**Kick-off: underwater thruster for model and bait boats**

Builders of bait boats, model ships and small diving robots want a sealed electric thruster that hangs under the hull, so that no shaft has to pass through it. We sell them in pairs. This project is the unit with the left-hand propeller, 50,000 a year. We make small d.c. motors and moulded parts on our own lines. Work that suits those lines is welcome, but make or buy is open.

What it must do:

- Run from a two-cell pack, 7.4 V nominal and 8.4 V freshly charged, at 9 W input. The boats have a two-wire controller that reverses polarity, rated 3 A continuous.
- Give at least 1.2 N of static thrust at 7.4 V, without a time limit, in fresh water up to 25 °C.
- Carry 6 N of thrust ahead and astern, for knocks and larger boats.
- Survive weed that stops the propeller at full throttle for three minutes on a fresh pack.
- Meet IP67: one metre of water for 30 minutes.

What it must fit:

- The hull has a plain round socket, 3.5 mm across, which takes 3 mm of a pin. The boat builder clamps or bonds it there.
- The shaft line lies no more than 35 mm below a flat hull bottom.
- The user trims the thruster by hand, 10° up and down, and it stays there.
- Broken propellers are replaced from the hobby trade, so the propeller shaft is the usual 2 mm.
- Length is at most 85 mm without leads. Pod and propeller stay inside a 45 mm circle about the shaft. Mass is at most 100 g.

Factory cost should be under €4.50. These boats are cheap, and a lost thruster is replaced, not repaired.

---

**Thrust from 9 W**

I start with the propeller, because it sets the motor. Static thrust grows with speed squared and diameter to the fourth power. For a coarse three-blade propeller I take a thrust coefficient of 0.7. A 38 mm propeller at 1,900 rpm then gives 0.7 × 1000 × 31.7² × 0.038⁴ = 1.5 N, a quarter over the target. Its torque, with a coefficient of 0.15, is 0.15 × 1000 × 31.7² × 0.038⁵ = 12 mN m.

The 45 mm circle would allow a bigger one. For the same thrust, torque rises with diameter, so 45 mm needs 14 mN m and 1.4 times the heat in the copper. A 30 mm propeller needs less torque but about a quarter more shaft power. I stay at 38 mm.

A gear stage would let a smaller motor do this, but it adds gears and bearings, and the cost aim has no room for them. A brushless motor wants three wires and its own controller, while the boats offer two wires and reversed polarity. So it is a brushed motor on the propeller's own shaft. Our lines can draw its can, stamp its core and wind it.

The can is 24.4 mm across and 31 mm long, a common size. Motors of this size are usually wound to run fast in air. This one must hold 12 mN m in a closed shell, so I wind it for that: three teeth with 190 turns of 0.212 mm wire each, joined in delta. I estimate 11.4 mN m per ampere and 3.35 ohm cold at the leads. At 1.2 A that is 13.7 mN m, which leaves 1.7 for seal, brushes and iron. Cold stall current is 7.4 / 3.35 = 2.2 A, for about 24 mN m after friction, twice what the propeller needs. The magnets are ferrite arcs of a coercive grade, which a reversal at full throttle does not weaken.

The shaft runs in two oil-filled sintered bronze bushes. Ball bearings would cost more and gain nothing at this load. Going ahead, the shaft's end presses on a hardened disc in the rear boss: 6 N on a 1.37 mm face is 4 MPa. Going astern, a spacer on the shaft bears on the front bush through a polyester washer. The drawn depths of can and end plate scatter, so the spacer is pressed on last, to a gauge set from the parts it will run in. That leaves 0.2 mm of end play.

**Water out, heat out**

A magnetic coupling would need no rubbing seal, but it takes two magnet rings, a thin partition and a second set of bearings. At €4.50 I choose a bought nitrile lip seal, 2 × 6 × 2.5 mm, its lip toward the water and grease behind it. The shaft's groove and flat run out in 15° ramps, so they do not cut the lip when the motor goes in.

Of the 8.9 W taken in, about 2.4 W reaches the propeller, so 6.5 W has to leave as heat. The shell could be aluminium or plastic. A 2 mm ABS wall over the motor costs 0.002 / (0.17 × 0.0028) = 4 K/W, or 27 K. I accept that, because a moulded shell needs no machining and does not corrode. An air gap round the can is another matter: 1.3 mm of air over 19 cm² is 26 K/W, or 170 K. So six ribs centre the can in the shell, and conductive epoxy fills the channels between them. In water of 20 °C I estimate 110 °C in the winding at full throttle on 7.4 V, and 135 °C on a fresh pack. Water of 25 °C adds about 5 K. The wire is class 200 and its end insulators are filled PPS, which bears the same heat.

The shell is one moulding, closed only at the rear, so there is no seam along its side. The closure's skirt dips 0.8 mm into wet potting resin, and the air leaves by the open gland for the leads. A rubber grommet, already threaded on the leads, is pushed in once the resin has set. The resin buries the leads' inner ends and takes any pull. A foam disc on the motor's rear keeps it out of the brushes.

**Hanging it from a 3.5 mm hole**

The socket dictates a 3.5 mm pin. A lug moulded on the shell could hold it, but its cross hole would need a slide in the mould, and ABS creeps under a clamp screw. Instead a stainless spring band, 12 × 0.5 mm, grips the shell. Its two ears pinch the flat eye of the pin with one M4 screw, and that screw is also the trim pivot. The shell's parting line and gate lie hidden under the band.

The pivot is 22 mm above the shaft, so 6 N makes 132 N mm. Two faces at a mean radius of 2.8 mm and a friction of 0.15 hold this with 132 / (2 × 0.15 × 2.8) = 160 N, which is little for an M4 screw, beyond the pull that closes the ears. At the hull the lever is 29.7 mm and the moment 178 N mm, or 42 MPa in the pin, whose 304 stainless yields at about 200 MPa.

The band's bore is 30.8 mm on a 31 mm shell, so it is stretched by the time the ears reach the eye. The ears' roots and a fold opposite them act as springs. I estimate 200 N in the strip. Over some 5 radians of wrap, a friction of 0.15 then holds 0.15 × 5 × 200 = 150 N, ample against 6 N along the shaft.

**Making and assembling it**

At 50,000 a year, tools pay. Shell, closure, propeller, brush holder and insulators are injection moulded. Can, end plate, core, band, terminals and brush leaves come from press tools, and the pin is headed. The mouldings need draft: the shell tapers 0.6° both ways from under the band. The propeller is acetal, which does not swell in water as nylon would, so its bore stays tight. A flat takes the torque, and a bead snaps into the shaft's groove.

The rotor is built and wound first, then joined to end cap and can, whose tabs are folded over. Foam disc, capacitor and leads follow. Seal, washer, grease and epoxy go into the shell, then the motor. The propeller is pushed on while the rear boss stands on an anvil. Then come potting, closure, grommet, leak test, band, pin and screw. Propeller and clamp can be replaced; the sealed pod cannot be opened.

**Against the brief**

- Thrust of 1.2 N without a time limit: estimated 1.5 N, to be tested. The can's 0.7 mm wall is probably magnetically saturated, so I measure the torque constant first.
- 9 W: 7.4 × 1.2 = 8.9 W once the winding is warm, to be tested. A cold motor draws more at first, and so does any motor on a fresh pack; whether 9 W may be passed then is a question for whoever set the brief.
- 3 A continuous: met by calculation, with 2.5 A at a cold start on a fresh pack. A sudden reversal when cold adds about 2.7 V from the turning rotor and can touch (8.4 + 2.7) / 3.35 = 3.3 A for an instant. I still have to ask for the controller's peak rating, and whether one controller feeds both thrusters of a pair, which would double these currents.
- 6 N both ways: pin, pivot and thrust disc have ample margin in strength. The wear of disc and polyester washer, the propeller's hold on the shaft, designed for about 100 N, the spacer's hold, which takes the pull astern and those 100 N when a propeller is pulled off, and the band's grip are to be tested.
- Weed for three minutes at 8.4 V: to be tested. Left there, the winding would settle near 205 °C, just over its class. At 7.4 V it settles near 175 °C. These are means: in a stalled delta one coil can take two thirds of the heat and get hotter. There is no cut-out. That coil's temperature after three minutes must be worked out before release; if it passes 200 °C, the motor needs a thermal cut-out or a cooler winding.
- IP67: to be tested.
- Socket and shaft: met in size, with a 3.5 mm pin and a 1.97 mm shaft for 2 mm bores. A plain 2 mm bore is 0.03 mm loose, so a propeller from the trade needs a grub screw on the flat.
- Shaft line: met, 29.7 mm below the hull.
- Trim of 10°: met, with 3 mm between propeller and a flat hull at the worst end. Only 4.5 mm of pin stands above the ears, so the socket cannot be much deeper.
- Length and circle: met, 75 mm and 38 mm. The mount, which rises toward the hull, is not counted in the circle.
- Mass: estimated 80 g, to be weighed.
- €4.50: not costed, so it stays open until parts, labour and tools are priced, before tools are ordered. The brushed motor, lip seal, bushes and ABS shell serve it.

Two trade-offs remain. The ears seat on the eye, so the screw cannot take up scatter: the shell's diameter must hold ±0.085 mm and the band's bore ±0.035 mm. And the hardened 420 shaft suits fresh water; it would pit in salt.

design.py (build123d, millimetres) builds the pieces and their assembly, and ends with product, the parts list, where each made piece names the folder of its shop programs. Its other words: bodies: what moves as one, the first standing still; joins: how the copies of a body hold; joints: a tree, each at 0 in the pose drawn; holds_by: the pair that keeps a setting, or hand, or load; flexible: thin and springy; stops: copies that meet at the end of a range; cables: drawn only; order: each copy with the way it comes from, and how far; show: about six seconds of the product at work; stands: false if it is held, hung or bolted down; mounted: what a wall, door or bench holds; set: formed after fitting; part_of: the larger machine; in_place: wound, tied or threaded where it sits; carries: the load of its use; yearly: how many are made in a year; spec: the ratings, loads, sizes and flows of such a product; drives: what moves each axis; tolerances: datums, sizes and fits that matter, by piece. Part 1 of 2:

FILE: design.py
"""Sealed underwater thruster: a 370-size brushed motor in a potted shell, with an open propeller and a band mount."""

import math
from functools import cache

from build123d import *


# Round pieces are built along their own Z, which points to the propeller. Names ending in _X are stations along the axis, from the middle of the shell.
AXIS_HEIGHT = 18.6
DRAFT = 0.6  # the shell tapers so much both ways from its parting line, under the band
CORE_DRAFT = 0.7
SLOPE, CORE_SLOPE = math.tan(math.radians(DRAFT)), math.tan(math.radians(CORE_DRAFT))
LEAD_IN = 0.3
MOULDED_PLAY = 0.1  # a side, where a moulding slips into its place

# Shell
SHELL_D, SHELL_L, SHELL_END_R = 31, 50, 2.5
SHELL_WALL, END_WALL = 2, 1.8  # at the parting line and in the front face
MOUTH_D, MOUTH_L = 28.6, 5.5  # step for the closure
RIBS, RIB_W, RIB_ROOT_R = 6, 0.9, 0.4
MOTOR_SEAT_D = 24.6  # between the ribs
BED_ARC, BOND_LINE = 49, 0.02  # paste between the ribs leads the can's heat to the water
NOSE_WALL, NOSE_HOLE_D, NOSE_BOSS_D = 1, 2.6, 8.6
PEG_D, PEG_H = 2.1, 0.9  # the pegs clock the motor

# Shaft sealing
SEAL_D, SEAL_W, SEAL_LIP_D, SEAL_GRIP = 6, 2.5, 1.7, 0.3  # lip seal 2 x 6 x 2.5
BACKING_D, BACKING_BORE, BACKING_T, BACKING_PLAY = 5.9, 3.2, 0.8, 0.2
BOSS_SEAT_D = 6.55  # a cone round the backing washer leads the seal from here into its seat

# Rear closure and lead sealing
CLOSURE_T, CLOSURE_GAP = 2, 0.1
GLAND_D, GLAND_L, GLAND_WALL = 8, 2.8, 1.5  # the open gland vents the shell while the closure is bonded
GROMMET_D, GROMMET_L, GROMMET_HOLE_D = 8.8, 3.9, 1.8  # free sizes; it is pushed in last, from outside, and its nose swells behind the gland
GROMMET_RIM_D, GROMMET_RIM_T = 10, 0.8  # takes the water's pressure
LEAD_D, LEAD_PITCH = 1.7, 2.5
LEAD_BEND_R = 5.2
BARRIER_D, BARRIER_T, BARRIER_GRIP = 27.9, 1.5, 0.3  # self-adhesive closed-cell foam, tight in the shell and round boss and posts
SKIRT_DIP = 0.8  # the closure's skirt stands so deep in the resin

# Stator: outside sizes and face holes of a 370 can motor
CAN_D, CAN_L, CAN_T, CAN_CORNER_R = 24.4, 31, 0.7, 2.1
BOSS_D, BOSS_H, BOSS_ROOT_R, BOSS_TOP_R = 6.4, 3, 0.4, 1
FACE_HOLE_D, FACE_HOLE_PITCH = 2.5, 17
CRIMP_W, CRIMP_L, PLATE_LUG_W, NOTCH_PLAY = 2.5, 1.2, 5, 0.2
FLUTE_R, FLUTE_L = 1, 17  # drawn into the wall as stops for the magnets
CAN_BORE = CAN_D - 2 * CAN_T
PLATE_D = CAN_BORE - 0.1
AIR_GAP, MAGNET_L, MAGNET_ARC = 0.35, 18, 140
MAGNET_R = CAN_BORE / 2 - BOND_LINE
SPRING_WIRE, SPRING_LEG, SPRING_PRELOAD = 0.8, 19.7, 10
SPRING_PLAY = 0.4  # to the brush holder
BUSH_BORE, BUSH_D, BUSH_L = 2, 5.04, 3.3  # each is pressed in on a sizing pin, so that its bore is sized last
PAD_D, PAD_T = 4.3, 0.2  # the shaft's end bears on it, going ahead and when a propeller is pushed on

# Rotor
SHAFT_D = 1.97  # 2 mm model-propeller shaft, less its running clearance
SEAT_D, ROTOR_BORE = 2.1, 2.05  # knurled seat of core and spacer, drawn plain at its crests
FLAT_AT, FLAT_L, SHAFT_CHAMFER = 0.65, 7, 0.3
GROOVE_D, GROOVE_W, GROOVE_AT = 1.7, 1, 1.4  # from the tip, for the bead in the propeller's bore
RAMP = 15  # groove and flat run out at this angle, which the seal's lip rides over
POLES = 3
CORE_D, LAMINATIONS, LAMINATION_T = 17.5, 30, 0.5
CORE_HUB_D, TOOTH_W, SHOE_D, SLOT_OPENING, CORE_CORNER_R = 4.8, 3, 15.2, 1.8, 0.25
LOCK_D, LOCK_GRIP, LOCK_H, LOCK_AT = 0.9, 0.02, 0.25, 6.5  # half-shears, by which the die locks each lamination into the next
CORE_L = LAMINATIONS * LAMINATION_T
INSULATOR_T, INSULATOR_LAP, INSULATOR_KEY_L = 0.8, 0.2, 1.5
COLLAR_D, COLLAR_BORE, KEY_W, FENCE_H = 5.7, 4.1, 1.2, 2.3
TURNS, WIRE_D = 190, 0.212  # on each tooth, a third of the slot in copper
COIL_FROM, COIL_R, COIL_SIDE, COIL_END = 3, 7.4, 3.4, 2.9  # its build in the slots and at the ends
SPACER_D, SPACER_BORE, SPACER_L, SPACER_CHAMFER = 3.8, 2.05, 2.2, 0.2
SPACER_GAP = 0.5  # the spacer is pressed on last, to a gauge that is set from the rotor's own stator and end cap, so the end play holds whatever their drawn depths and the stack's length
WASHER_D, WASHER_BORE, WASHER_T, END_PLAY = 4, 2.1, 0.25, 0.2
SLINGER_GAP = 0.3  # the rear washer carries no load: it keeps the bush's oil off the commutator
COMMUTATOR_D, COMMUTATOR_BORE, SEGMENT_T, SEGMENT_ARC = 5, 2, 0.5, 110  # keyed to the core, and set with heat-proof retaining compound, since a press would crack its phenolic
SLEEVE_L, FLANGE_T = 2.5, 0.9
HOOK_W, HOOK_REACH, HOOK_L, HOOK_GAP = 1.2, 5.2, 1.3, 0.4
VARISTOR_D, VARISTOR_BORE, VARISTOR_T = 9, 6, 0.7

# Brush gear
BRUSH_W, BRUSH_H, BRUSH_L = 2, 3.2, 2  # 19 A/cm2 at full throttle
STUB_W, STUB_H, STUB_PLAY = 1.1, 1.7, 0.1
LEAF_AT = COMMUTATOR_D / 2 + BRUSH_L
LEAF_T, LEAF_W, LEAF_TIP = 0.1, 3.6, 1.6
LEAF_BEND, LEAF_BEND_R, LEAF_PRELOAD = 90, 0.5, 20  # both legs spring: 2.9 of travel, 0.26 N and 360 MPa on a new brush, half of that when 1.5 has worn off
TERMINAL_AT, TERMINAL_T = 8.65, 0.5
TAG_W, TAG_L, TAG_EYE_D = 2.4, 6.9, 1.1
TAG_GRIP = 0.06  # each tag is pressed through its post, which shuts the resin out
STAKE_W, STAKE_L = 0.35, 0.5  # lugs raised from the tag's edges behind the holder
TERMINAL_HEAD_W, TERMINAL_HEAD_L = 3.2, 3.9
HOLDER_D, HOLDER_T, HOLDER_H, HOLDER_HOLE_D = 22.8, 1, 5, 7
HOLDER_KEY_W, HOLDER_KEY_L = 2.4, 1.6  # keys trapped in the can's notches by the end plate
POST_L, POST_W, POST_H = 4.7, 3.4, 1.8  # slots for the insulating posts through the end plate
CAPACITOR_D, CAPACITOR_L, CAPACITOR_WIRE, CAPACITOR_AT = 2.5, 4, 0.5, 6
TERMINAL_ANGLE = 90 + LEAF_BEND  # the brushes and magnets lie on the stator's Y
STATOR_TURN = 180 - TERMINAL_ANGLE  # puts one terminal above the other
CORE_TURN = STATOR_TURN + 180 / POLES  # each brush rests on one segment

# Propeller, left-hand
PROPELLER_D, BLADES = 38, 3
HUB_D, HUB_L, HUB_END_R, HUB_GAP = 7, 16.5, 0.7, 6.5
HUB_BORE_L, HUB_PLAY, HUB_GRIP, HUB_GRIP_L = 9, 0.02, 0.05, 4  # the bore guides, then grips; on and off with about 100 N
BEAD_D, BEAD_W = 1.84, 0.5  # the bead takes the pull and the flat the torque
HUB_CORING_D, HUB_WEB, GATE_D = 3.6, 1.8, 1.3  # the gate lies in the coring's floor
ROOT_PITCH, TIP_PITCH, RAKE, CAMBER = 50, 62, 4, 0.7
BLADE_AT = 9  # from the hub's near end
ROOT_T, EDGE_T, EDGE_R, ROOT_R = 1.3, 0.8, 0.3, 0.5
BLADE_FROM, BLADE_TO = -74, 46
BLADE_OUTLINE = [  # radius and angle, from the leading edge's root round the tip to the trailing edge's
    (2.7, -36), (6, -56), (9, -64), (11.3, -64), (13, -59.5), (14.8, -48), (16.8, -29), (18.4, -2),
    (PROPELLER_D / 2, 16), (18.5, 32), (17.9, 39.5), (16.8, 43), (15, 44), (10, 45), (2.7, 42)]
PROPELLER_TURN = -144

# Mount
BAND_X, BAND_W, BAND_T = 1.2, 12, 0.5
BAND_BORE = SHELL_D - 0.2  # spring-hard: with the ears closed on the eye, their roots and the fold keep 200 N or so in the strip, hot or cold
EAR_TOP, EAR_CORNER, EAR_BEND_R = 28.2, 2.3, 2.5
FOLD_DEPTH, FOLD_R, BAND_LAND = AXIS_HEIGHT, 2, 1
SCREW_AT, SCREW_D, SCREW_HOLE_D = 22, 4, 4.2
SCREW_L = 12
SCREW_HEAD_D, SCREW_HEAD_H, SCREW_SLOT_W, SCREW_TURN = 7, 2.6, 1.1, 20
CROSS_D, CROSS_W, CROSS_CORE = 5.2, 1.3, 2.3
NUT_AF, NUT_HEX_H, NUT_H = 7, 3.2, 5  # with a nylon insert
PIN_D, PIN_TOP, PIN_END_R = 3.5, 32.7, 0.7  # for a 3.5 socket in the hull, in which the boat's builder clamps or bonds it
EYE_D, EYE_T = 7.6, 3.6

# Stations
NOSE_X, TAIL_X = SHELL_L / 2, -SHELL_L / 2
SEAL_X = NOSE_X - NOSE_WALL - SEAL_W
BACKING_X = SEAL_X - BACKING_T
CAN_X = BACKING_X - BACKING_PLAY - BOSS_H
PLATE_X = CAN_X - CAN_L
HOLDER_X = PLATE_X + CAN_T
BARRIER_X = PLATE_X - BARRIER_T
FRONT_BUSH_X = CAN_X + BOSS_H - CAN_T - BUSH_L
PAD_X = PLATE_X - BOSS_H + CAN_T
REAR_BUSH_X = PAD_X + PAD_T
ROTOR_FRONT_X = FRONT_BUSH_X - END_PLAY / 2 - WASHER_T
ROTOR_REAR_X = REAR_BUSH_X + BUSH_L + SLINGER_GAP + WASHER_T
CORE_FRONT_X = ROTOR_FRONT_X - SPACER_L - SPACER_GAP - INSULATOR_T
CORE_REAR_X = CORE_FRONT_X - CORE_L
CORE_X = CORE_REAR_X + CORE_L / 2
KNURL_X = CORE_REAR_X - INSULATOR_T
FLANGE_X = KNURL_X - SLEEVE_L - FLANGE_T
TERMINAL_X = HOLDER_X + HOLDER_T
BRUSH_X = TERMINAL_X + TERMINAL_HEAD_L - LEAF_W / 2
EYE_X = TERMINAL_X - TAG_L + 2.1
CAPACITOR_X = TERMINAL_X - TAG_L + 0.7
STEP_X = TAIL_X + MOUTH_L
POTTING_X = STEP_X - SKIRT_DIP
HUB_X = NOSE_X + HUB_GAP
SHAFT_X = REAR_BUSH_X + END_PLAY / 2
SHAFT_L = HUB_X + HUB_BORE_L - SHAFT_X
BARREL_L = FLANGE_X - ROTOR_REAR_X

ON_BASE = (Align.CENTER, Align.CENTER, Align.MIN)
HANGING = (Align.CENTER, Align.CENTER, Align.MAX)
OUTWARD = (Align.MIN, Align.CENTER)


def polar(radius, angle):
    return Vector(radius * math.cos(math.radians(angle)), radius * math.sin(math.radians(angle)))


def at(x, turn=0):
    """The place of a round piece at station x, turned about the axis."""
    return Pos(x, 0, AXIS_HEIGHT) * Rot(0, 90, 0) * Rot(0, 0, turn)


def outline(*corners):
    """A polygon through corners (x, y) or (x, y, corner radius)."""
    with BuildSketch() as sketch:
        Polygon(*[c[:2] for c in corners], align=None)
        for c in corners:
            if len(c) > 2:
                fillet(sketch.vertices().sort_by_distance((*c[:2], 0))[0], c[2])
    return sketch.sketch


def turned(*corners, arc=360):
    """A half section (radius, z) revolved about Z; an arc of less than a turn is centred on X."""
    section = Rot(0, 0, -arc / 2 if arc < 360 else 0) * (Plane.XZ * outline(*corners))
    with BuildPart() as body:
        revolve(section, Axis.Z, arc)
    return body.part


def ring(outside, bore, height):
    with BuildPart() as body:
        with BuildSketch():
            Circle(outside / 2)
            Circle(bore / 2, mode=Mode.SUBTRACT)
        extrude(amount=height)
    return body.part


def centre_line(start, heading, steps):
    """The middle of a bent strip or wire: a step is a straight length, or (angle to the left, radius)."""
    point, way = Vector(start), polar(1, heading)
    with BuildLine() as path:
        for step in steps:
            edge = JernArc(point, way, step[1], step[0]) if isinstance(step, tuple) else Line(point, point + way * step)
            point, way = edge @ 1, edge % 1
    return path.wire()


# ---------------------------------------------------------------- shell and sealing


def shell_r(z):
    return SHELL_D / 2 - SLOPE * abs(z - BAND_X)


def bore_r(z):
    return SHELL_D / 2 - SHELL_WALL - CORE_SLOPE * (z - BAND_X)


def mouth_r(z):
    return MOUTH_D / 2 - CORE_SLOPE * (z - TAIL_X)


@cache
def skin():
    """The outside of shell and closure together."""
    return turned((0, TAIL_X), (shell_r(TAIL_X), TAIL_X, SHELL_END_R), (SHELL_D / 2, BAND_X), (shell_r(NOSE_X), NOSE_X, SHELL_END_R), (0, NOSE_X))


@cache
def make_shell():
    step, floor, rib_end, boss_end = STEP_X, NOSE_X - END_WALL, PLATE_X, CAN_X + BOSS_ROOT_R + 0.1
    room = turned(
        (0, TAIL_X - 1), (mouth_r(TAIL_X - 1), TAIL_X - 1), (mouth_r(step), step), (bore_r(step) + 0.2, step), (bore_r(step + LEAD_IN), step + LEAD_IN), (bore_r(floor), floor, 0.8),
        (NOSE_BOSS_D / 2 + CORE_SLOPE * (floor - boss_end), floor, 0.5), (NOSE_BOSS_D / 2, boss_end), (0, boss_end))
    seats = turned(
        (0, boss_end), (BOSS_SEAT_D / 2 + LEAD_IN, boss_end), (BOSS_SEAT_D / 2, boss_end + LEAD_IN), (BOSS_SEAT_D / 2 - CORE_SLOPE * BOSS_H, BACKING_X),
        (SEAL_D / 2, SEAL_X), (SEAL_D / 2, SEAL_X + SEAL_W), (NOSE_HOLE_D / 2, SEAL_X + SEAL_W), (NOSE_HOLE_D / 2, NOSE_X), (0, NOSE_X))
    motor_room = turned(
        (0, rib_end), (MOTOR_SEAT_D / 2 + SLOPE * (CAN_X - rib_end) + 0.4, rib_end), (MOTOR_SEAT_D / 2 + SLOPE * (CAN_X - rib_end - 1), rib_end + 1), (MOTOR_SEAT_D / 2, CAN_X),
        (NOSE_BOSS_D / 2 + 0.8, CAN_X), (NOSE_BOSS_D / 2 - 0.5, boss_end + 1), (0, boss_end + 1))
    with BuildPart() as rib:
        with BuildSketch(Plane.XY.offset(rib_end)):
            with Locations((NOSE_BOSS_D / 2 - 0.3, 0)):
                Rectangle(bore_r(0) + 0.8 - NOSE_BOSS_D / 2, RIB_W, align=OUTWARD)
        extrude(amount=floor + 0.3 - rib_end, taper=-DRAFT)
        add(motor_room, mode=Mode.SUBTRACT)
    with BuildPart() as shell:
        add(skin())
        add(room, mode=Mode.SUBTRACT)
        with PolarLocations(0, RIBS):
            add(rib.part)
        roots = [e for e in shell.edges().filter_by(GeomType.BSPLINE) if e.length > CAN_L]
        fillet(roots, RIB_ROOT_R)
        with Locations((0, 0, CAN_X - PEG_H)), PolarLocations(FACE_HOLE_PITCH / 2, 2):
            Cone(PEG_D / 2 - 0.2, PEG_D / 2, LEAD_IN, align=ON_BASE)
            with Locations((0, 0, LEAD_IN)):
                Cone(PEG_D / 2, PEG_D / 2 + 0.07, floor + PEG_H - CAN_X, align=ON_BASE)
        add(seats, mode=Mode.SUBTRACT)
    return shell.part


@cache
def make_closure():
    floor, seat, gland_end = TAIL_X + CLOSURE_T, TAIL_X + GROMMET_RIM_T, TAIL_X + GLAND_L
    rim, recess, boss = mouth_r(STEP_X) - CLOSURE_GAP, GROMMET_RIM_D / 2 + MOULDED_PLAY, GLAND_D / 2 + GLAND_WALL
    with BuildPart() as closure:
        add(turned(
            (recess, TAIL_X - 1), (mouth_r(TAIL_X - 1) - CLOSURE_GAP, TAIL_X - 1), (rim + CORE_SLOPE * LEAD_IN, STEP_X - LEAD_IN), (rim - 0.15, STEP_X),
            (rim - 1.3, STEP_X), (rim - 1.4, floor, 0.6), (boss + 0.05, floor, 0.5), (boss, gland_end), (GLAND_D / 2, gland_end),
            (GLAND_D / 2, seat + 2 * LEAD_IN), (GLAND_D / 2 + LEAD_IN, seat), (recess, seat)))
        add(skin(), mode=Mode.INTERSECT)
    return closure.part


@cache
def make_grommet():
    """Origin on the outer face. The leads are threaded from the nose, while the rubber is free."""
    with BuildPart() as grommet:
        add(turned(
            (0, 0), (GROMMET_RIM_D / 2, 0, LEAD_IN), (GROMMET_RIM_D / 2, GROMMET_RIM_T), (GROMMET_D / 2, GROMMET_RIM_T),
            (GROMMET_D / 2, GROMMET_L - 2 * LEAD_IN), (GROMMET_D / 2 - 2 * LEAD_IN, GROMMET_L), (0, GROMMET_L)))
        with Locations((0, 0, GROMMET_L)), PolarLocations(LEAD_PITCH / 2, 2):
            CounterSinkHole(GROMMET_HOLE_D / 2, GROMMET_HOLE_D / 2 + 0.2, counter_sink_angle=40)
    return grommet.part


@cache
def make_shaft_seal():
    """The open side and the lip face the water."""
    outside, lip = (SEAL_D + SEAL_GRIP) / 2, SEAL_LIP_D / 2
    return turned((1.3, 0), (outside, 0), (outside, SEAL_W - LEAD_IN), (outside - LEAD_IN, SEAL_W), (2.3, SEAL_W), (2.2, 0.9), (1.8, 0.9), (1.55, 2.2), (1.15, 2.2), (lip, 1.8), (lip, 1.5), (1.3, 0.6))


@cache
def make_backing_washer():
    return ring(BACKING_D, BACKING_BORE, BACKING_T)


@cache
def make_grease():
    return ring(BACKING_BORE, BUSH_BORE + 0.05, BACKING_T)


@cache
def make_bed():
    """The paste in one channel between two ribs; origin as the shell's."""
    inside, front = CAN_D / 2 + BOND_LINE, CAN_X - CAN_CORNER_R
    return turned((inside, PLATE_X), (bore_r(PLATE_X) - BOND_LINE, PLATE_X), (bore_r(front) - BOND_LINE, front), (inside, front), arc=BED_ARC)


BARRIER_HOLE_D = BOSS_D - BARRIER_GRIP
BARRIER_SLOT_L, BARRIER_SLOT_W = (size - MOULDED_PLAY - BARRIER_GRIP for size in (POST_L, POST_W))


@cache
def make_barrier():
    """It sticks to the end plate and the can's rim, over their notches and tabs, and lies on the ends of the shell's ribs."""
    with BuildPart() as barrier:
        with BuildSketch():
            Circle(BARRIER_D / 2)
            Circle(BARRIER_HOLE_D / 2, mode=Mode.SUBTRACT)
            with PolarLocations(TERMINAL_AT, 2, TERMINAL_ANGLE):
                SlotOverall(BARRIER_SLOT_L, BARRIER_SLOT_W, rotation=90, mode=Mode.SUBTRACT)
        extrude(amount=BARRIER_T)
    return barrier.part


# ---------------------------------------------------------------- stator


def boss_corners(hole_r):
    """The drawn bearing boss of can and end plate, on a face at z = 0: from the outer root over the top to the inner root."""
    inside = BOSS_D / 2 - CAN_T
    return [(BOSS_D / 2, 0, BOSS_ROOT_R), (BOSS_D / 2, BOSS_H, BOSS_TOP_R), (hole_r, BOSS_H), (hole_r, BOSS_H - CAN_T), (inside, BOSS_H - CAN_T, BOSS_TOP_R - CAN_T), (inside, -CAN_T, BOSS_ROOT_R + CAN_T)]


def flutes(radius):
    """Round flutes that run from the can's front: two long ones stop the magnets' edges and two short ones their ends."""
    ridge, wall = FLUTE_R + CAN_T + BOND_LINE, CAN_D / 2
    beside = 90 + MAGNET_ARC / 2 + math.degrees(math.acos((MAGNET_R**2 + wall**2 - ridge**2) / (2 * MAGNET_R * wall)))
    short = CAN_X - CORE_X - MAGNET_L / 2 + LEAD_IN - math.sqrt((ridge + LEAD_IN) ** 2 - (wall - MAGNET_R + LEAD_IN) ** 2)
    with BuildPart() as tool:
        for angle, length in ((beside, FLUTE_L), (-beside, FLUTE_L), (90, short), (-90, short)):
            with PolarLocations(wall, 1, angle), Locations((0, 0, -length)):
                Cylinder(radius, length + BOSS_H, align=ON_BASE)
                Sphere(radius)
    return tool.part


def cup_outside(length):
    with BuildPart() as outside:
        add(turned((0, -length), (CAN_D / 2, -length), (CAN_D / 2, 0, CAN_CORNER_R), *boss_corners(0)[:3]))
        add(flutes(FLUTE_R), mode=Mode.SUBTRACT)
        hollows = [f for f in outside.faces() if f.geom_type in (GeomType.CYLINDER, GeomType.SPHERE) and math.isclose(f.radius, FLUTE_R)]
        edges = [e for f in hollows for e in f.edges()]
        fillet([e for e in edges if edges.count(e) == 1], CAN_T)
    return outside.part


def cup_inside(length):
    with BuildPart() as inside:
        add(turned(*boss_corners(0)[3:], (CAN_BORE / 2, -CAN_T, CAN_CORNER_R - CAN_T), (CAN_BORE / 2, -length), (0, -length)))
        add(flutes(FLUTE_R + CAN_T), mode=Mode.SUBTRACT)
    return inside.part


@cache
def make_can(crimped=True):
    """Origin on the front face. It leaves the press with its four rim tabs straight; they are folded over the end plate, one on each side of the two notches on Y."""
    tab_l, crimp_in, notch_w = CRIMP_L + CAN_T / 2 + 0.1, CAN_BORE / 2 - CRIMP_L, PLATE_LUG_W + NOTCH_PLAY
    with BuildPart() as tabs:
        if crimped:
            add(turned((CAN_D / 2, -CAN_L), (crimp_in, -CAN_L), (crimp_in, -CAN_L - CAN_T), (CAN_D / 2, -CAN_L - CAN_T, CAN_T - 0.05)))
        else:
            add(turned((CAN_D / 2, -CAN_L), (CAN_BORE / 2, -CAN_L), (CAN_BORE / 2, -CAN_L - tab_l), (CAN_D / 2, -CAN_L - tab_l)))
        with GridLocations(notch_w + CRIMP_W, 0, 2, 1):
            Box(CRIMP_W, 2 * CAN_D, 3 * CAN_L, mode=Mode.INTERSECT)
    with BuildPart() as can:
        add(cup_outside(CAN_L))
        add(cup_inside(CAN_L), mode=Mode.SUBTRACT)
        Hole(NOSE_HOLE_D / 2)
        with PolarLocations(FACE_HOLE_PITCH / 2, 2):
            Hole(FACE_HOLE_D / 2, depth=2 * CAN_T)
        with BuildSketch(Plane.XY.offset(-CAN_L)):
            Rectangle(notch_w, 2 * CAN_D)
            Rectangle(2 * CAN_D, notch_w)
        extrude(amount=CAN_T, mode=Mode.SUBTRACT)
        with Locations((0, 0, -CAN_L)):
            Box(2 * CAN_D, HOLDER_KEY_W + 1.5 * NOTCH_PLAY, CAN_T + HOLDER_KEY_L + NOTCH_PLAY, align=ON_BASE, mode=Mode.SUBTRACT)
        add(tabs.part)
    return can.part


def dish(diameter):
    """The drawn end plate, before it is pierced and trimmed."""
    return turned((diameter / 2, 0), *boss_corners(0), (diameter / 2, -CAN_T))


@cache
def make_end_plate():
    """Origin on the outer face; its four lugs lie in the notches of the can's rim."""
    with BuildPart() as plate:
        with BuildSketch(Plane.XY.offset(-CAN_T)):
            Circle(PLATE_D / 2)
            Rectangle(PLATE_LUG_W, CAN_D)
            Rectangle(CAN_D, PLATE_LUG_W)
            with PolarLocations(TERMINAL_AT, 2, 180 - TERMINAL_ANGLE):
                SlotOverall(POST_L, POST_W, rotation=90, mode=Mode.SUBTRACT)
        extrude(amount=CAN_T + BOSS_H)
        add(dish(CAN_D - 0.1), mode=Mode.INTERSECT)
    return plate.part


@cache
def make_magnet():
    inside, outside = CORE_D / 2 + AIR_GAP, MAGNET_R
    return turned((inside, -MAGNET_L / 2), (outside, -MAGNET_L / 2, LEAD_IN), (outside, MAGNET_L / 2, LEAD_IN), (inside, MAGNET_L / 2), arc=MAGNET_ARC)


SPRING_R = (CAN_BORE - SPRING_WIRE) / 2 - 0.02
SPRING_SEAT = polar(SPRING_R, 90 - MAGNET_ARC / 2 - math.degrees(math.asin(SPRING_WIRE / 2 / SPRING_R)))  # in the corner between magnet and can


@cache
def make_magnet_spring():
    path = centre_line((SPRING_SEAT.Y, -SPRING_LEG), 90, [SPRING_LEG, (180, SPRING_SEAT.Y), SPRING_LEG])
    with BuildPart() as spring:
        with BuildSketch(Plane(path @ 0, z_dir=path % 0)):
            Circle(SPRING_WIRE / 2)
        sweep(path=path)
    return spring.part


@cache
def make_bush():
    """The chamfered end, at z = BUSH_L, goes first into its boss."""
    return turned((BUSH_BORE / 2 + 0.15, 0), (BUSH_D / 2, 0), (BUSH_D / 2, BUSH_L - 0.4), (BUSH_D / 2 - 0.2, BUSH_L - 0.2), (BUSH_D / 2 - 0.4, BUSH_L - 0.2), (BUSH_D / 2 - 0.5, BUSH_L), (BUSH_BORE / 2, BUSH_L), (BUSH_BORE / 2, 0.15))


@cache
def make_thrust_pad():
    with BuildPart() as pad:
        Cylinder(PAD_D / 2, PAD_T, align=ON_BASE)
    return pad.part


# ---------------------------------------------------------------- rotor


RAMP_SLOPE = math.tan(math.radians(RAMP))


def groove_corners():
    """The groove (radius, z) from its ramp to the steep flank that the bead catches on."""
    r, depth, catch = SHAFT_D / 2, (SHAFT_D - GROOVE_D) / 2, SHAFT_L - GROOVE_AT
    return [(r, catch - GROOVE_W - depth / RAMP_SLOPE), (r - depth, catch - GROOVE_W), (r - depth, catch - depth), (r, catch)]


@cache
def make_shaft():
    knurl, front, r = KNURL_X - SHAFT_X, ROTOR_FRONT_X - SHAFT_X, SHAFT_D / 2
    with BuildPart() as shaft:
        add(turned(
            (0, 0), (r - SHAFT_CHAMFER, 0), (r, SHAFT_CHAMFER), (r, knurl), (SEAT_D / 2, knurl + LEAD_IN), (SEAT_D / 2, front - LEAD_IN), (r, front),
            *groove_corners(), (r, SHAFT_L - 2 * SHAFT_CHAMFER), (r - SHAFT_CHAMFER, SHAFT_L), (0, SHAFT_L)))
        with BuildSketch(Plane.XZ):
            start = SHAFT_L - FLAT_L
            Polygon((FLAT_AT, start), (SHAFT_D, start - (SHAFT_D - FLAT_AT) / RAMP_SLOPE), (SHAFT_D, SHAFT_L), (FLAT_AT, SHAFT_L), align=None)
        extrude(amount=r, both=True, mode=Mode.SUBTRACT)
    return shaft.part


def star(hub_d, tooth_w, outside_d):
    """Hub, three teeth and their shoes."""
    with BuildSketch() as sketch:
        Circle(outside_d / 2)
        Circle(SHOE_D / 2, mode=Mode.SUBTRACT)
        with PolarLocations(0, POLES, 180 / POLES):
            Rectangle(CORE_D, SLOT_OPENING, align=OUTWARD, mode=Mode.SUBTRACT)
        Circle(hub_d / 2)
        with PolarLocations(0, POLES):
            Rectangle(SHOE_D / 2 + 0.2, tooth_w, align=OUTWARD)
        fillet(sketch.vertices(), CORE_CORNER_R)
    return sketch.sketch


@cache
def make_lamination():
    with BuildPart() as lamination:
        extrude(star(CORE_HUB_D, TOOTH_W, CORE_D), LAMINATION_T)
        Hole(ROTOR_BORE / 2)
        for z, d, mode in ((LAMINATION_T, LOCK_D + LOCK_GRIP, Mode.ADD), (0, LOCK_D, Mode.SUBTRACT)):
            with Locations((0, 0, z)), PolarLocations(LOCK_AT, POLES):
                Cylinder(d / 2, LOCK_H, align=ON_BASE, mode=mode)
    return lamination.part


@cache
def make_insulator():
    """It lies on the core at z = 0; three keys hang into the slots, and a collar and three guards fence the coils."""
    hub_d, outside_d, top = 2 * COIL_FROM + 0.6, CORE_D - 0.1, INSULATOR_T + FENCE_H
    with BuildPart() as insulator:
        extrude(star(hub_d, TOOTH_W + 2 * INSULATOR_LAP, outside_d), INSULATOR_T)
        with BuildSketch() as keys:
            Circle(hub_d / 2)
            Circle(CORE_HUB_D / 2 + MOULDED_PLAY, mode=Mode.SUBTRACT)
            with PolarLocations(0, POLES):
                Rectangle(CORE_D, TOOTH_W + 2 * MOULDED_PLAY, align=OUTWARD, mode=Mode.SUBTRACT)
            fillet(keys.vertices(), CORE_CORNER_R)
        extrude(amount=-INSULATOR_KEY_L)
        with BuildSketch(Plane.XY.offset(INSULATOR_T)):
            Circle(COLLAR_D / 2)
            Circle(COLLAR_BORE / 2, mode=Mode.SUBTRACT)
            with PolarLocations(0, POLES, 180 / POLES):
                Rectangle(CORE_D, KEY_W, align=OUTWARD, mode=Mode.SUBTRACT)
        extrude(amount=FENCE_H)
        with PolarLocations(0, POLES):
            add(turned((SHOE_D / 2 + 0.1, INSULATOR_T), (SHOE_D / 2 + 1, INSULATOR_T), (SHOE_D / 2 + 0.95, top), (SHOE_D / 2 + 0.15, top), arc=60))
        Hole(SEAT_D / 2 + MOULDED_PLAY)
        with PolarLocations(LOCK_AT, POLES):
            Hole(LOCK_D / 2 + MOULDED_PLAY)
    return insulator.part


@cache
def make_coil():
    """Wound on the tooth that points along X."""
    wide, high = TOOTH_W + 2 * INSULATOR_LAP, CORE_L + 2 * INSULATOR_T
    with BuildPart() as coil:
        with BuildSketch(Plane.YZ.offset(COIL_FROM)):
            RectangleRounded(wide + 2 * COIL_SIDE, high + 2 * COIL_END, COIL_SIDE)
        extrude(amount=COIL_R)
        fillet(coil.faces().sort_by(Axis.X)[0].edges(), 0.9)
        add(turned((0, -high / 2 - COIL_END - 0.1), (COIL_R, -high / 2 - COIL_END - 0.1, 1), (COIL_R, high / 2 + COIL_END + 0.1, 1), (0, high / 2 + COIL_END + 0.1)), mode=Mode.INTERSECT)
        Box(2 * CORE_D, wide, high, mode=Mode.SUBTRACT)
    return coil.part


@cache
def make_spacer():
    with BuildPart() as spacer:
        add(ring(SPACER_D, SPACER_BORE, SPACER_L))
        chamfer(spacer.edges().filter_by(GeomType.CIRCLE), SPACER_CHAMFER)
    return spacer.part


@cache
def make_thrust_washer():
    return ring(WASHER_D, WASHER_BORE, WASHER_T)


@cache
def make_segment():
    """Track and hook; the anchors that the hub is moulded round are left out"""
    outside, inside, high = COMMUTATOR_D / 2, COMMUTATOR_D / 2 - SEGMENT_T, 2 * SEGMENT_T + HOOK_GAP
    tip, throat = HOOK_REACH - HOOK_L, HOOK_REACH - SEGMENT_T
    with BuildPart() as segment:
        add(turned((inside, 0.1 - BARREL_L), (outside, 0.1 - BARREL_L, 0.2), (outside, SEGMENT_T), (inside, SEGMENT_T), arc=SEGMENT_ARC))
        with BuildSketch(Plane.XZ):
            add(outline(
                (inside + 0.1, 0), (HOOK_REACH, 0, 0.65), (HOOK_REACH, high, 0.65), (tip, high), (tip, high - SEGMENT_T),
                (throat, high - SEGMENT_T, 0.15), (throat, SEGMENT_T, 0.15), (inside + 0.1, SEGMENT_T)))
        extrude(amount=HOOK_W / 2, both=True)
    return segment.part


@cache
def make_commutator_hub():
    """Origin on the flange's rear face. Its keys enter the insulator's collar and time the segments to the teeth."""
    bore, barrel_r, sleeve_r, end = COMMUTATOR_BORE / 2, COMMUTATOR_D / 2 - SEGMENT_T, COLLAR_BORE / 2 - MOULDED_PLAY, FLANGE_T + SLEEVE_L
    with BuildPart() as hub:
        add(turned(
            (bore + 0.2, end), (bore, end - LEAD_IN), (bore, -BARREL_L), (barrel_r, -BARREL_L), (barrel_r, 0),
            (COLLAR_D / 2, 0), (COLLAR_D / 2, FLANGE_T), (sleeve_r, FLANGE_T, 0.2), (sleeve_r, end)))
        with BuildSketch(Plane.XY.offset(FLANGE_T)):
            with PolarLocations(sleeve_r - 0.3, POLES):
                Rectangle(COLLAR_D / 2 - sleeve_r + 0.2, KEY_W - 2 * MOULDED_PLAY, align=OUTWARD)
        extrude(amount=SLEEVE_L)
        with PolarLocations(0, POLES):
            add(make_segment(), mode=Mode.SUBTRACT)
    return hub.part


@cache
def make_varistor():
    return ring(VARISTOR_D, VARISTOR_BORE, VARISTOR_T)


# ---------------------------------------------------------------- brush gear


@cache
def make_brush_holder():
    outside, inside = HOLDER_D / 2, HOLDER_D / 2 - HOLDER_T
    with BuildPart() as holder:
        add(turned(
            (HOLDER_HOLE_D / 2, 0), (outside, 0), (outside - 0.08, HOLDER_H - LEAD_IN), (outside - 0.3, HOLDER_H), (inside, HOLDER_H),
            (inside - 0.08, HOLDER_T, 0.4), (HOLDER_HOLE_D / 2, HOLDER_T)))
        with BuildSketch():
            with PolarLocations(TERMINAL_AT, 2, TERMINAL_ANGLE):
                SlotOverall(POST_L - MOULDED_PLAY, POST_W - MOULDED_PLAY, rotation=90)
        extrude(amount=-POST_H)
        chamfer(holder.edges().group_by(Axis.Z)[0], 0.2)
        with BuildSketch():
            with PolarLocations(outside - 0.4, 2):
                Rectangle(CAN_D / 2 - outside + 0.2, HOLDER_KEY_W, align=OUTWARD)
        extrude(amount=HOLDER_KEY_L)
        with BuildSketch(Plane.XY.offset(HOLDER_T)):  # a rib backs each terminal
            with PolarLocations(TERMINAL_AT + TERMINAL_T / 2, 2, TERMINAL_ANGLE):
                Rectangle(inside + 0.3 - TERMINAL_AT - TERMINAL_T / 2, HOLDER_T, align=OUTWARD)
        extrude(amount=2.8)
        with BuildSketch(Plane.XY.offset(HOLDER_T)):
            with PolarLocations(TERMINAL_AT, 2, TERMINAL_ANGLE):
                Rectangle(TERMINAL_T - TAG_GRIP, TAG_W - TAG_GRIP)
        extrude(amount=-HOLDER_T - POST_H, mode=Mode.SUBTRACT)
    return holder.part


@cache
def make_terminal(staked=True):
    """Flat in XY; its shoulders, at y = 0, stop on the holder's floor, and two lugs are staked against the end of the post."""
    head, tag = TERMINAL_HEAD_W / 2, TAG_W / 2
    with BuildPart() as terminal:
        with BuildSketch():
            add(outline((tag, -TAG_L, 0.8), (tag, 0), (head, 0), (head, TERMINAL_HEAD_L, 0.3), (-head, TERMINAL_HEAD_L, 0.3), (-head, 0), (-tag, 0), (-tag, -TAG_L, 0.8)))
            with Locations((0, EYE_X - TERMINAL_X)):
                Circle(TAG_EYE_D / 2, mode=Mode.SUBTRACT)
            if staked:
                with Locations((0, -HOLDER_T - POST_H - STAKE_L / 2)):
                    Rectangle(TAG_W + 2 * STAKE_W, STAKE_L)
                    with Locations((0, -STAKE_L)), GridLocations(TAG_W, 0, 2, 1):
                        Rectangle(2 * STAKE_W, STAKE_L, mode=Mode.SUBTRACT)
        extrude(amount=TERMINAL_T)
    return terminal.part


# The leaf runs from its tip, behind the brush, to the bend, and on as a second springy leg; only the end of that is soldered to the terminal's inner face.
LEAF_KNEE = TERMINAL_AT - TERMINAL_T / 2 - LEAF_BEND_R - LEAF_T
LEAF_LEG = LEAF_AT - LEAF_BEND_R + TERMINAL_HEAD_W / 2
LEAF_STEPS = [LEAF_TIP + LEAF_KNEE, (LEAF_BEND, LEAF_BEND_R + LEAF_T / 2), LEAF_LEG]


@cache
def make_brush_leaf():
    path = centre_line((LEAF_TIP, LEAF_AT + LEAF_T / 2), 180, LEAF_STEPS)
    with BuildPart() as leaf:
        with BuildSketch():
            trace(path.edges(), LEAF_T)
        extrude(amount=LEAF_W / 2, both=True)
        with Locations((0, LEAF_AT)):
            Box(STUB_W + STUB_PLAY, 1, STUB_H + STUB_PLAY, mode=Mode.SUBTRACT)
    return leaf.part


@cache
def make_brush():
    with BuildPart() as brush:
        with BuildSketch():
            Rectangle(BRUSH_W, LEAF_AT, align=(Align.CENTER, Align.MIN))
            Circle(COMMUTATOR_D / 2, mode=Mode.SUBTRACT)
        extrude(amount=BRUSH_H / 2, both=True)
        with Locations((0, LEAF_AT)):
            Box(STUB_W, 1, STUB_H)
    return brush.part


@cache
def make_capacitor():
    """Its legs lie on the outer faces of the two tags."""
    leg, bend = TERMINAL_AT + (TERMINAL_T + CAPACITOR_WIRE) / 2 - 0.03, 2
    drop = CAPACITOR_AT - bend + TAG_W / 2
    path = centre_line((leg, -TAG_W / 2), 90, [drop, (90, bend), 2 * (leg - bend), (90, bend), drop])
    with BuildPart() as capacitor:
        with Locations((0, CAPACITOR_AT)):
            Cylinder(CAPACITOR_D / 2, CAPACITOR_L, rotation=(0, 90, 0))
        fillet(capacitor.edges().filter_by(GeomType.CIRCLE), 0.7)
        with BuildSketch(Plane(path @ 0, z_dir=path % 0)):
            Circle(CAPACITOR_WIRE / 2)
        sweep(path=path)
    return capacitor.part


# Inside, each lead leaves the grommet and bends outward to the eye of its tag.
LEAD_KNEE = LEAD_PITCH / 2 + LEAD_BEND_R
LEAD_TAG = TERMINAL_AT - TERMINAL_T / 2


@cache
def make_potting():
    """The resin from the barrier disc up into the closure's skirt, with the room of all that it buries; origin as the shell's. It holds the leads against a pull, and leaves an air space under the grommet."""
    home = at(0).inverse()
    path = Plane.XZ * centre_line((LEAD_PITCH / 2, EYE_X - LEAD_BEND_R), 90, [(-90, LEAD_BEND_R), LEAD_TAG - LEAD_KNEE + 0.1])
    with BuildPart() as lead:
        with BuildSketch(Plane(path @ 0, z_dir=path % 0)):
            Circle(LEAD_D / 2 + 0.1)
        sweep(path=path)
    with BuildPart() as potting:
        add(turned((0, POTTING_X), (bore_r(POTTING_X), POTTING_X), (bore_r(BARRIER_X), BARRIER_X), (0, BARRIER_X)))
        add(make_closure(), mode=Mode.SUBTRACT)
        for buried in (PLATE_PLACE * make_end_plate(), at(HOLDER_X, STATOR_TURN) * make_brush_holder(), at(CAPACITOR_X) * make_capacitor(), *[p * make_terminal() for p in TERMINAL_PLACES]):
            add(home * buried, mode=Mode.SUBTRACT)
        with Locations((0, 0, BARRIER_X)):
            Cylinder(BOSS_D / 2 - CAN_T / 2, BARRIER_X - PAD_X + 0.1, align=HANGING, mode=Mode.SUBTRACT)
        with PolarLocations(0, 2):
            add(lead.part, mode=Mode.SUBTRACT)
    return potting.part


# ---------------------------------------------------------------- propeller

BLADE_RADII = (HUB_D / 2 - 1, 6, 11, PROPELLER_D / 2 + 1)
BLADE_ANGLES = range(BLADE_FROM, BLADE_TO + 1, 15)


def blade_plane(angle):
    """The plane through the axis in which a blade's section lies: x outward, y along the hub."""
    return Plane((0, 0, 0), x_dir=polar(1, -angle), z_dir=polar(1, -angle - 90))


def blade_line(angle, side):
    """Points (radius, z) across the blade at that angle: on its middle surface (side 0), its face (1) or its back (-1)."""
    points = []
    for r in BLADE_RADII:
        out = (r - HUB_D / 2) / (PROPELLER_D / 2 - HUB_D / 2)
        pitch = ROOT_PITCH + (TIP_PITCH - ROOT_PITCH) * out
        thick = EDGE_T + (ROOT_T - EDGE_T) * (1 - out) * math.cos(math.radians(1.4 * angle)) ** 2
        middle = BLADE_AT + pitch * angle / 360 + math.tan(math.radians(RAKE)) * (r - HUB_D / 2) + CAMBER * (angle / 50) ** 2
        points.append((r, middle + side * thick / 2 * math.hypot(1, pitch / (2 * math.pi * r))))
    return points


@cache
def make_propeller():
    with BuildPart() as blade:
        for angle in BLADE_ANGLES:
            face, back = blade_line(angle, 1), blade_line(angle, -1)
            with BuildSketch(blade_plane(angle)):
                with BuildLine():
                    Spline(face)
                    Line(face[-1], back[-1])
                    Spline(back[::-1])
                    Line(back[0], face[0])
                make_face()
        loft()
        with BuildSketch(Plane.XY.offset(-HUB_L)):
            with BuildLine():
                edge = Spline([polar(r, -angle) for r, angle in BLADE_OUTLINE])
                RadiusArc(edge @ 1, edge @ 0, -BLADE_OUTLINE[0][0])
            make_face()
        extrude(amount=3 * HUB_L, dir=(0, 0, 1), mode=Mode.INTERSECT)
        fillet(blade.edges().sort_by(SortBy.LENGTH)[-2:], EDGE_R)
    guide, inside, taper = (SHAFT_D + HUB_PLAY) / 2, (SHAFT_D - HUB_GRIP) / 2, SLOPE * HUB_L / 2
    web, bead, grip = HUB_BORE_L + HUB_WEB, HUB_BORE_L - GROOVE_AT, HUB_BORE_L - HUB_GRIP_L
    with BuildPart() as propeller:
        add(turned(
            (guide + LEAD_IN, 0), (HUB_D / 2 + taper, 0, HUB_END_R), (HUB_D / 2 - taper, HUB_L, HUB_END_R), (HUB_CORING_D / 2, HUB_L), (HUB_CORING_D / 2 - 0.1, web),
            (GATE_D / 2, web), (0, web - 0.3 * GATE_D), (0, HUB_BORE_L), (inside, HUB_BORE_L),
            (inside, bead), (BEAD_D / 2, bead - 0.1), (BEAD_D / 2, bead - 0.1 - BEAD_W), (inside, bead - GROOVE_W), (inside, grip), (guide, grip - LEAD_IN), (guide, LEAD_IN)))
        with BuildSketch(Plane.XZ):  # the bore's flat, with its ramp
            start = HUB_BORE_L - FLAT_L
            Polygon((guide + 0.1, start - 0.5), (guide + 0.1, HUB_BORE_L + 0.1), (FLAT_AT, HUB_BORE_L + 0.1), (FLAT_AT, start + 0.3), align=None)
        extrude(amount=inside, both=True)
        with PolarLocations(0, BLADES):
            add(blade.part)
        roots = [e for e in propeller.edges().filter_by(GeomType.BSPLINE) if all(abs(math.hypot((e @ t).X, (e @ t).Y) - HUB_D / 2) < 2 * taper for t in (0, 0.5, 1))]
        fillet(roots, ROOT_R)
    return propeller.part


# ---------------------------------------------------------------- mount


def band_steps():
    """The strip from one ear's top, round the shell and through the fold, to the other's; BAND_LAND of flat lies between its bends."""
    hoop_r, ear_r, fold_r = BAND_BORE / 2 + BAND_T / 2, EAR_BEND_R + BAND_T / 2, FOLD_R + BAND_T / 2
    reach = lambda a, b: math.hypot(a + b, BAND_LAND)  # between the centres of two bends of opposite hand
    lean = lambda a, b: math.degrees(math.atan2(BAND_LAND, a + b))
    ear_bend = math.degrees(math.acos(((EYE_T + BAND_T) / 2 + ear_r) / reach(hoop_r, ear_r)))
    ear_l = EAR_TOP - polar(reach(hoop_r, ear_r), ear_bend).Y
    fold_at, foot_at, across = FOLD_DEPTH - FOLD_R - BAND_T, reach(hoop_r, fold_r), reach(fold_r, fold_r)
    foot = math.degrees(math.acos((fold_at**2 + foot_at**2 - across**2) / (2 * fold_at * foot_at)))
    flank = math.degrees(math.acos((fold_at**2 + across**2 - foot_at**2) / (2 * fold_at * across)))
    ear_bend -= lean(hoop_r, ear_r)
    hoop = ear_bend + 90 - foot - lean(hoop_r, fold_r)
    fold = 180 - flank - lean(fold_r, fold_r)
    half = [ear_l, (-ear_bend, ear_r), BAND_LAND, (hoop, hoop_r), BAND_LAND, (90 + ear_bend - hoop - fold, fold_r), BAND_LAND]
    return [*half, (2 * fold, fold_r), *half[::-1]]


@cache
def make_band():
    """The ears point along Y."""
    path = centre_line((-(EYE_T + BAND_T) / 2, EAR_TOP), -90, band_steps())
    with BuildPart() as band:
        with BuildSketch():
            trace(path.edges(), BAND_T)
        extrude(amount=BAND_W / 2, both=True)
        chamfer(band.edges().filter_by(Axis.X).group_by(Axis.Y)[-1], EAR_CORNER)
        with Locations(Plane.YZ), Locations((SCREW_AT, 0)):
            Hole(SCREW_HOLE_D / 2)
    return band.part


@cache
def make_pin():
    """Origin in the eye: a headed ball, trimmed to two flats and drilled."""
    top = PIN_TOP - SCREW_AT
    with BuildPart() as pin:
        Cylinder(PIN_D / 2, top, align=ON_BASE)
        fillet(pin.edges().sort_by(Axis.Z)[-1], PIN_END_R)
        Sphere(EYE_D / 2)
        Box(2 * EYE_D, EYE_T, 3 * top, mode=Mode.INTERSECT)
        with Locations(Plane.XZ):
            Hole(SCREW_HOLE_D / 2)
    return pin.part


@cache
def make_screw():
    """M4 pan head with a slot and a cross recess."""
    head_r, r = SCREW_HEAD_D / 2, SCREW_D / 2
    with BuildPart() as recess:
        with BuildSketch():
            Rectangle(CROSS_W, SCREW_HEAD_D)
            Rectangle(SCREW_HEAD_D, CROSS_W)
            Rectangle(CROSS_CORE, CROSS_CORE, rotation=45)
        extrude(amount=SCREW_HEAD_H)
        with Locations((0, 0, 0.1)):
            Cone(0.7, CROSS_D / 2, SCREW_HEAD_H - 0.1, align=ON_BASE, mode=Mode.INTERSECT)
    with BuildPart() as screw:
        with BuildSketch(Plane.XZ):
            with BuildLine():
                Polyline((0, SCREW_HEAD_H), (0, -SCREW_L), (r - 0.45, -SCREW_L), (r, -SCREW_L + 0.45), (r, 0), (head_r, 0), (head_r, 1.2))
                EllipticalCenterArc((0, 1.2), head_r, SCREW_HEAD_H - 1.2, start_angle=0, arc_size=90)
            make_face()
        revolve(axis=Axis.Z)
        add(recess.part, mode=Mode.SUBTRACT)
        with Locations((0, 0, 1.4)):
            Box(SCREW_SLOT_W, 2 * SCREW_HEAD_D, SCREW_HEAD_H, align=ON_BASE, mode=Mode.SUBTRACT)
    return screw.part


@cache
def make_nut():
    with BuildPart() as nut:
        with BuildSketch():
            RegularPolygon(NUT_AF / 2, 6, major_radius=False)
        extrude(amount=NUT_H)
        add(turned(
            (SCREW_D / 2, 0), (NUT_AF / 2, 0), (NUT_AF / 2 + 0.6, 0.45), (NUT_AF / 2 + 0.6, NUT_HEX_H - 0.45), (NUT_AF / 2, NUT_HEX_H),
            (NUT_AF / 2 - 0.2, NUT_HEX_H), (NUT_AF / 2 - 0.2, NUT_H, 0.5), (SCREW_D / 2, NUT_H)), mode=Mode.INTERSECT)
    return nut.part

# ---------------------------------------------------------------- assembly

FLIP = Rot(180, 0, 0)
PLATE_PLACE = at(PLATE_X, STATOR_TURN) * FLIP
TERMINAL_PLACES = [at(TERMINAL_X, turn) * Plane.YZ.offset(LEAD_TAG).location for turn in (180, 0)]
BRUSH_PLACES = [at(BRUSH_X, STATOR_TURN + turn) for turn in (0, 180)]
TEETH = [CORE_TURN + k * 360 / POLES for k in range(POLES)]
SLOTS = [tooth + 180 / POLES for tooth in TEETH]
PIVOT = Vector(BAND_X, 0, AXIS_HEIGHT + SCREW_AT)
EAR_FACE = EYE_T / 2 + BAND_T

if __name__ == "__main__":
    assembly = Compound(children=[
        Pos(PIVOT) * make_pin(),  # Mounting pin-1
        at(BAND_X, 90) * make_band(),  # Band-1
        Pos(PIVOT) * Pos(0, -EAR_FACE, 0) * Rot(90, 0, SCREW_TURN) * make_screw(),  # Clamp screw-1
        Pos(PIVOT) * Pos(0, EAR_FACE, 0) * Rot(-90, 0, 0) * make_nut(),  # Clamp nut-1
        at(0, STATOR_TURN) * make_shell(),  # Shell-1
        at(SEAL_X) * make_shaft_seal(),  # Shaft seal-1
        at(BACKING_X) * make_backing_washer(),  # Backing washer-1
        at(BACKING_X) * make_grease(),  # Grease-1
        *[at(0, STATOR_TURN + (k + 0.5) * 360 / RIBS) * make_bed() for k in range(RIBS)],  # Motor bed
        at(0) * make_closure(),  # Rear closure-1
        at(TAIL_X) * make_grommet(),  # Grommet-1
        at(0) * make_potting(),  # Potting-1
        at(BARRIER_X, STATOR_TURN) * make_barrier(),  # Barrier disc-1
        at(CAN_X, STATOR_TURN) * make_can(),  # Motor can-1
        *[at(CORE_X, STATOR_TURN + turn) * make_magnet() for turn in (90, -90)],  # Magnet
        at(HOLDER_X + HOLDER_H + SPRING_PLAY + SPRING_LEG, STATOR_TURN) * Plane.YZ.offset(SPRING_SEAT.X).location * make_magnet_spring(),  # Magnet spring-1
        at(FRONT_BUSH_X) * make_bush(),  # Bush-1
        at(REAR_BUSH_X + BUSH_L) * FLIP * make_bush(),  # Bush-2
        at(PAD_X) * make_thrust_pad(),  # Thrust pad-1
        PLATE_PLACE * make_end_plate(),  # End plate-1
        at(HOLDER_X, STATOR_TURN) * make_brush_holder(),  # Brush holder-1
        *[place * make_terminal() for place in TERMINAL_PLACES],  # Terminal
        *[place * make_brush_leaf() for place in BRUSH_PLACES],  # Brush leaf
        *[place * make_brush() for place in BRUSH_PLACES],  # Brush
        at(CAPACITOR_X) * make_capacitor(),  # Capacitor-1
        at(SHAFT_X, PROPELLER_TURN) * make_shaft(),  # Shaft-1
        *[at(CORE_REAR_X + k * LAMINATION_T, CORE_TURN) * make_lamination() for k in range(LAMINATIONS)],  # Lamination
        at(CORE_FRONT_X, CORE_TURN) * make_insulator(),  # Core insulator-1
        at(CORE_REAR_X, CORE_TURN) * FLIP * make_insulator(),  # Core insulator-2
        *[at(CORE_X, tooth) * make_coil() for tooth in TEETH],  # Coil
        at(ROTOR_FRONT_X - SPACER_L) * make_spacer(),  # Spacer-1
        at(FLANGE_X, SLOTS[0]) * make_commutator_hub(),  # Commutator hub-1
        *[at(FLANGE_X, slot) * make_segment() for slot in SLOTS],  # Commutator segment
        at(FLANGE_X - VARISTOR_T) * make_varistor(),  # Varistor ring-1
        *[at(x) * make_thrust_washer() for x in (ROTOR_FRONT_X, ROTOR_REAR_X - WASHER_T)],  # Thrust washer
        at(HUB_X, PROPELLER_TURN) * make_propeller(),  # Propeller-1
    ])


def copies(name, count):
    return [f"{name}-{k + 1}" for k in range(count)]


def put(names, way, travel):
    """One step of the order for each copy named."""
    return [{"put": [name], "from": way, "travel": travel} for name in ([names] if isinstance(names, str) else names)]


def lead(colour, side, course):
    """A supply lead: from its tag through resin and grommet, then through the points (x, height over the axis, heading) of its free length."""
    z = lambda height: AXIS_HEIGHT + side * height
    inside = [([EYE_X, 0, z(LEAD_TAG)], [0, 0, -side]), ([EYE_X, 0, z(LEAD_KNEE)], [0, 0, -side]), ([EYE_X - LEAD_BEND_R, 0, z(LEAD_PITCH / 2)], [-1, 0, 0]), ([TAIL_X, 0, z(LEAD_PITCH / 2)], [-1, 0, 0])]
    outside = [([x, 0, AXIS_HEIGHT + height], [polar(1, heading).X, 0, polar(1, heading).Y]) for x, height, heading in course]
    return {"d": LEAD_D, "finish": f"{colour} plastic", "through": [["pod", point, way] for point, way in inside + outside]}


def coil_end(tooth, side):
    """One end of a coil, led to the hook in the slot beside it and fused there."""
    start = at(KNURL_X - COIL_END, tooth) * Pos((COIL_FROM + COIL_R) / 2, side * 1.2)
    end = at(FLANGE_X + SEGMENT_T, tooth + side * 180 / POLES) * Pos(HOOK_REACH - HOOK_L / 2, -side * HOOK_W / 2)
    way = list((end.position - start.position).normalized())
    return {"d": WIRE_D, "finish": "copper", "through": [["rotor", list(start.position), way], ["rotor", list(end.position), way]]}


FRONT, REAR, ABOVE, NEAR, FAR = [1, 0, 0], [-1, 0, 0], [0, 0, 1], [0, -1, 0], [0, 1, 0]
CORE, COILS, SEGMENTS, BEDS = copies("Lamination", LAMINATIONS), copies("Coil", POLES), copies("Commutator segment", POLES), copies("Motor bed", RIBS)
BRUSH_AXIS = polar(1, STATOR_TURN)
TRIM_RANGE = 119
COMMUTATOR = "moulded commutator 5 x 2, three hooked segments anchored in glass-filled phenolic"

product = {
    "name": "Sealed underwater thruster",
    "yearly": 50000,
    "pieces": {
        "Shell": {"folder": "shell", "material": "ABS", "finish": "#0812a4 gloss plastic"},
        "Rear closure": {"folder": "rear_closure", "material": "ABS", "finish": "#0812a4 gloss plastic"},
        "Propeller": {"folder": "propeller", "material": "acetal (POM)", "finish": "#d6d0a4 plastic"},  # it does not swell in water, so the bore stays tight
        "Band": {"folder": "band", "material": "stainless spring steel 301", "finish": "polished stainless steel", "flexible": True},
        "Mounting pin": {"folder": "mounting_pin", "material": "stainless steel 304", "finish": "stainless steel"},
        "Clamp screw": {"bought": "pan head screw M4x12, slot and cross recess, JIS B1111, A2", "material": "stainless steel 304", "finish": "stainless steel", "grams": 1.7,
                        "threads": [{"male": True, "d": SCREW_D, "pitch": 0.7, "from": [0, 0, 0], "to": [0, 0, -SCREW_L]}]},
        "Clamp nut": {"bought": "ISO10511 M4", "material": "stainless steel 304", "finish": "stainless steel"},
        "Shaft seal": {"bought": "rotary lip seal 2x6x2.5 NBR", "material": "rubber NBR", "finish": "black rubber", "grams": 0.06},
        "Backing washer": {"folder": "backing_washer", "material": "acetal (POM)", "finish": "white plastic"},
        "Grease": {"bought": "waterproof PAO grease, silicone-free", "material": "grease", "finish": "#d8b060 plastic", "grams": 0.01},
        "Grommet": {"folder": "grommet", "material": "rubber NBR", "finish": "black rubber"},
        "Potting": {"bought": "epoxy potting resin, 3 ml", "material": "epoxy resin", "finish": "#7a5a28 plastic", "grams": 3.3},
        "Motor bed": {"bought": "thermally conductive epoxy potting resin, non-slump, 0.8 W/mK, 0.4 ml", "material": "epoxy resin", "finish": "grey plastic", "grams": 0.6},
        "Barrier disc": {"folder": "barrier_disc", "material": "foam", "finish": "dark grey foam"},
        "Motor can": {"folder": "motor_can", "material": "steel DC01", "finish": "zinc steel", "set": True},
        "End plate": {"folder": "end_plate", "material": "steel DC01", "finish": "zinc steel"},
        "Magnet": {"bought": "ferrite arc magnet Y30H-1, 23 x 18.2 x 18, 140 degrees", "material": "ferrite", "finish": "dark grey ceramic", "grams": 5.3},  # a coercive grade, which a reversal at full throttle does not weaken
        "Magnet spring": {"folder": "magnet_spring", "material": "stainless spring steel 301", "finish": "stainless steel", "flexible": True},
        "Bush": {"folder": "bush", "material": "sintered bronze", "finish": "bronze"},
        "Thrust pad": {"bought": "hardened steel thrust disc 4.3 x 0.2", "material": "spring steel", "finish": "steel", "grams": 0.02},
        "Brush holder": {"folder": "brush_holder", "material": "PA6-GF30", "finish": "#efe6cf plastic"},
        "Terminal": {"folder": "terminal", "material": "brass C260", "finish": "tin", "set": True},
        "Brush leaf": {"folder": "brush_leaf", "material": "phosphor bronze", "finish": "bronze", "flexible": True},
        "Brush": {"bought": "copper-graphite carbon brush 2 x 3.2 x 2.5, tinned stub", "material": "copper-graphite", "finish": "#3a302c plastic", "grams": 0.06},
        "Capacitor": {"bought": "axial ceramic capacitor 100 nF 50 V", "material": "ceramic", "finish": "#d09a30 plastic", "grams": 0.15},
        "Shaft": {"folder": "shaft", "material": "stainless steel 420", "finish": "stainless steel"},
        "Lamination": {"folder": "lamination", "material": "electrical steel M400-50A", "finish": "varnished steel"},
        "Core insulator": {"folder": "core_insulator", "material": "PPS-GF40", "finish": "brown plastic"},  # of the same heat class as the wire that is wound on it
        "Coil": {"bought": f"enamelled copper wire {WIRE_D}, class 200, {TURNS} turns", "material": "copper", "finish": "copper", "grams": 3},
        "Spacer": {"folder": "spacer", "material": "brass C360", "finish": "brass"},
        "Commutator hub": {"bought": COMMUTATOR, "material": "bakelite", "finish": "#5a2a18 plastic", "grams": 0.15},
        "Commutator segment": {"bought": COMMUTATOR, "material": "copper", "finish": "copper", "grams": 0.13},
        "Varistor ring": {"bought": "ring varistor 9 x 6 x 0.7, three electrodes, 18 V", "material": "ceramic", "finish": "dark grey ceramic", "grams": 0.12},
        "Thrust washer": {"bought": "polyester shim washer 2.1 x 4 x 0.25", "material": "PET", "finish": "white plastic", "grams": 0.003},
    },
    "bodies": {
        "mount": ["Mounting pin-1"],
        "pod": ["Shell-1", "Band-1", "Clamp screw-1", "Clamp nut-1", "Shaft seal-1", "Backing washer-1", "Grease-1", "Rear closure-1", "Grommet-1", "Potting-1", *BEDS, "Barrier disc-1",
                "Motor can-1", "Magnet spring-1", "End plate-1", "Thrust pad-1", "Brush holder-1", "Capacitor-1", *[c for name in ("Magnet", "Bush", "Terminal", "Brush leaf", "Brush") for c in copies(name, 2)]],
        "rotor": ["Shaft-1", *CORE, *copies("Core insulator", 2), *COILS, "Spacer-1", "Commutator hub-1", *SEGMENTS, "Varistor ring-1", *copies("Thrust washer", 2), "Propeller-1"],  # the washers float between rotor and bushes
    },
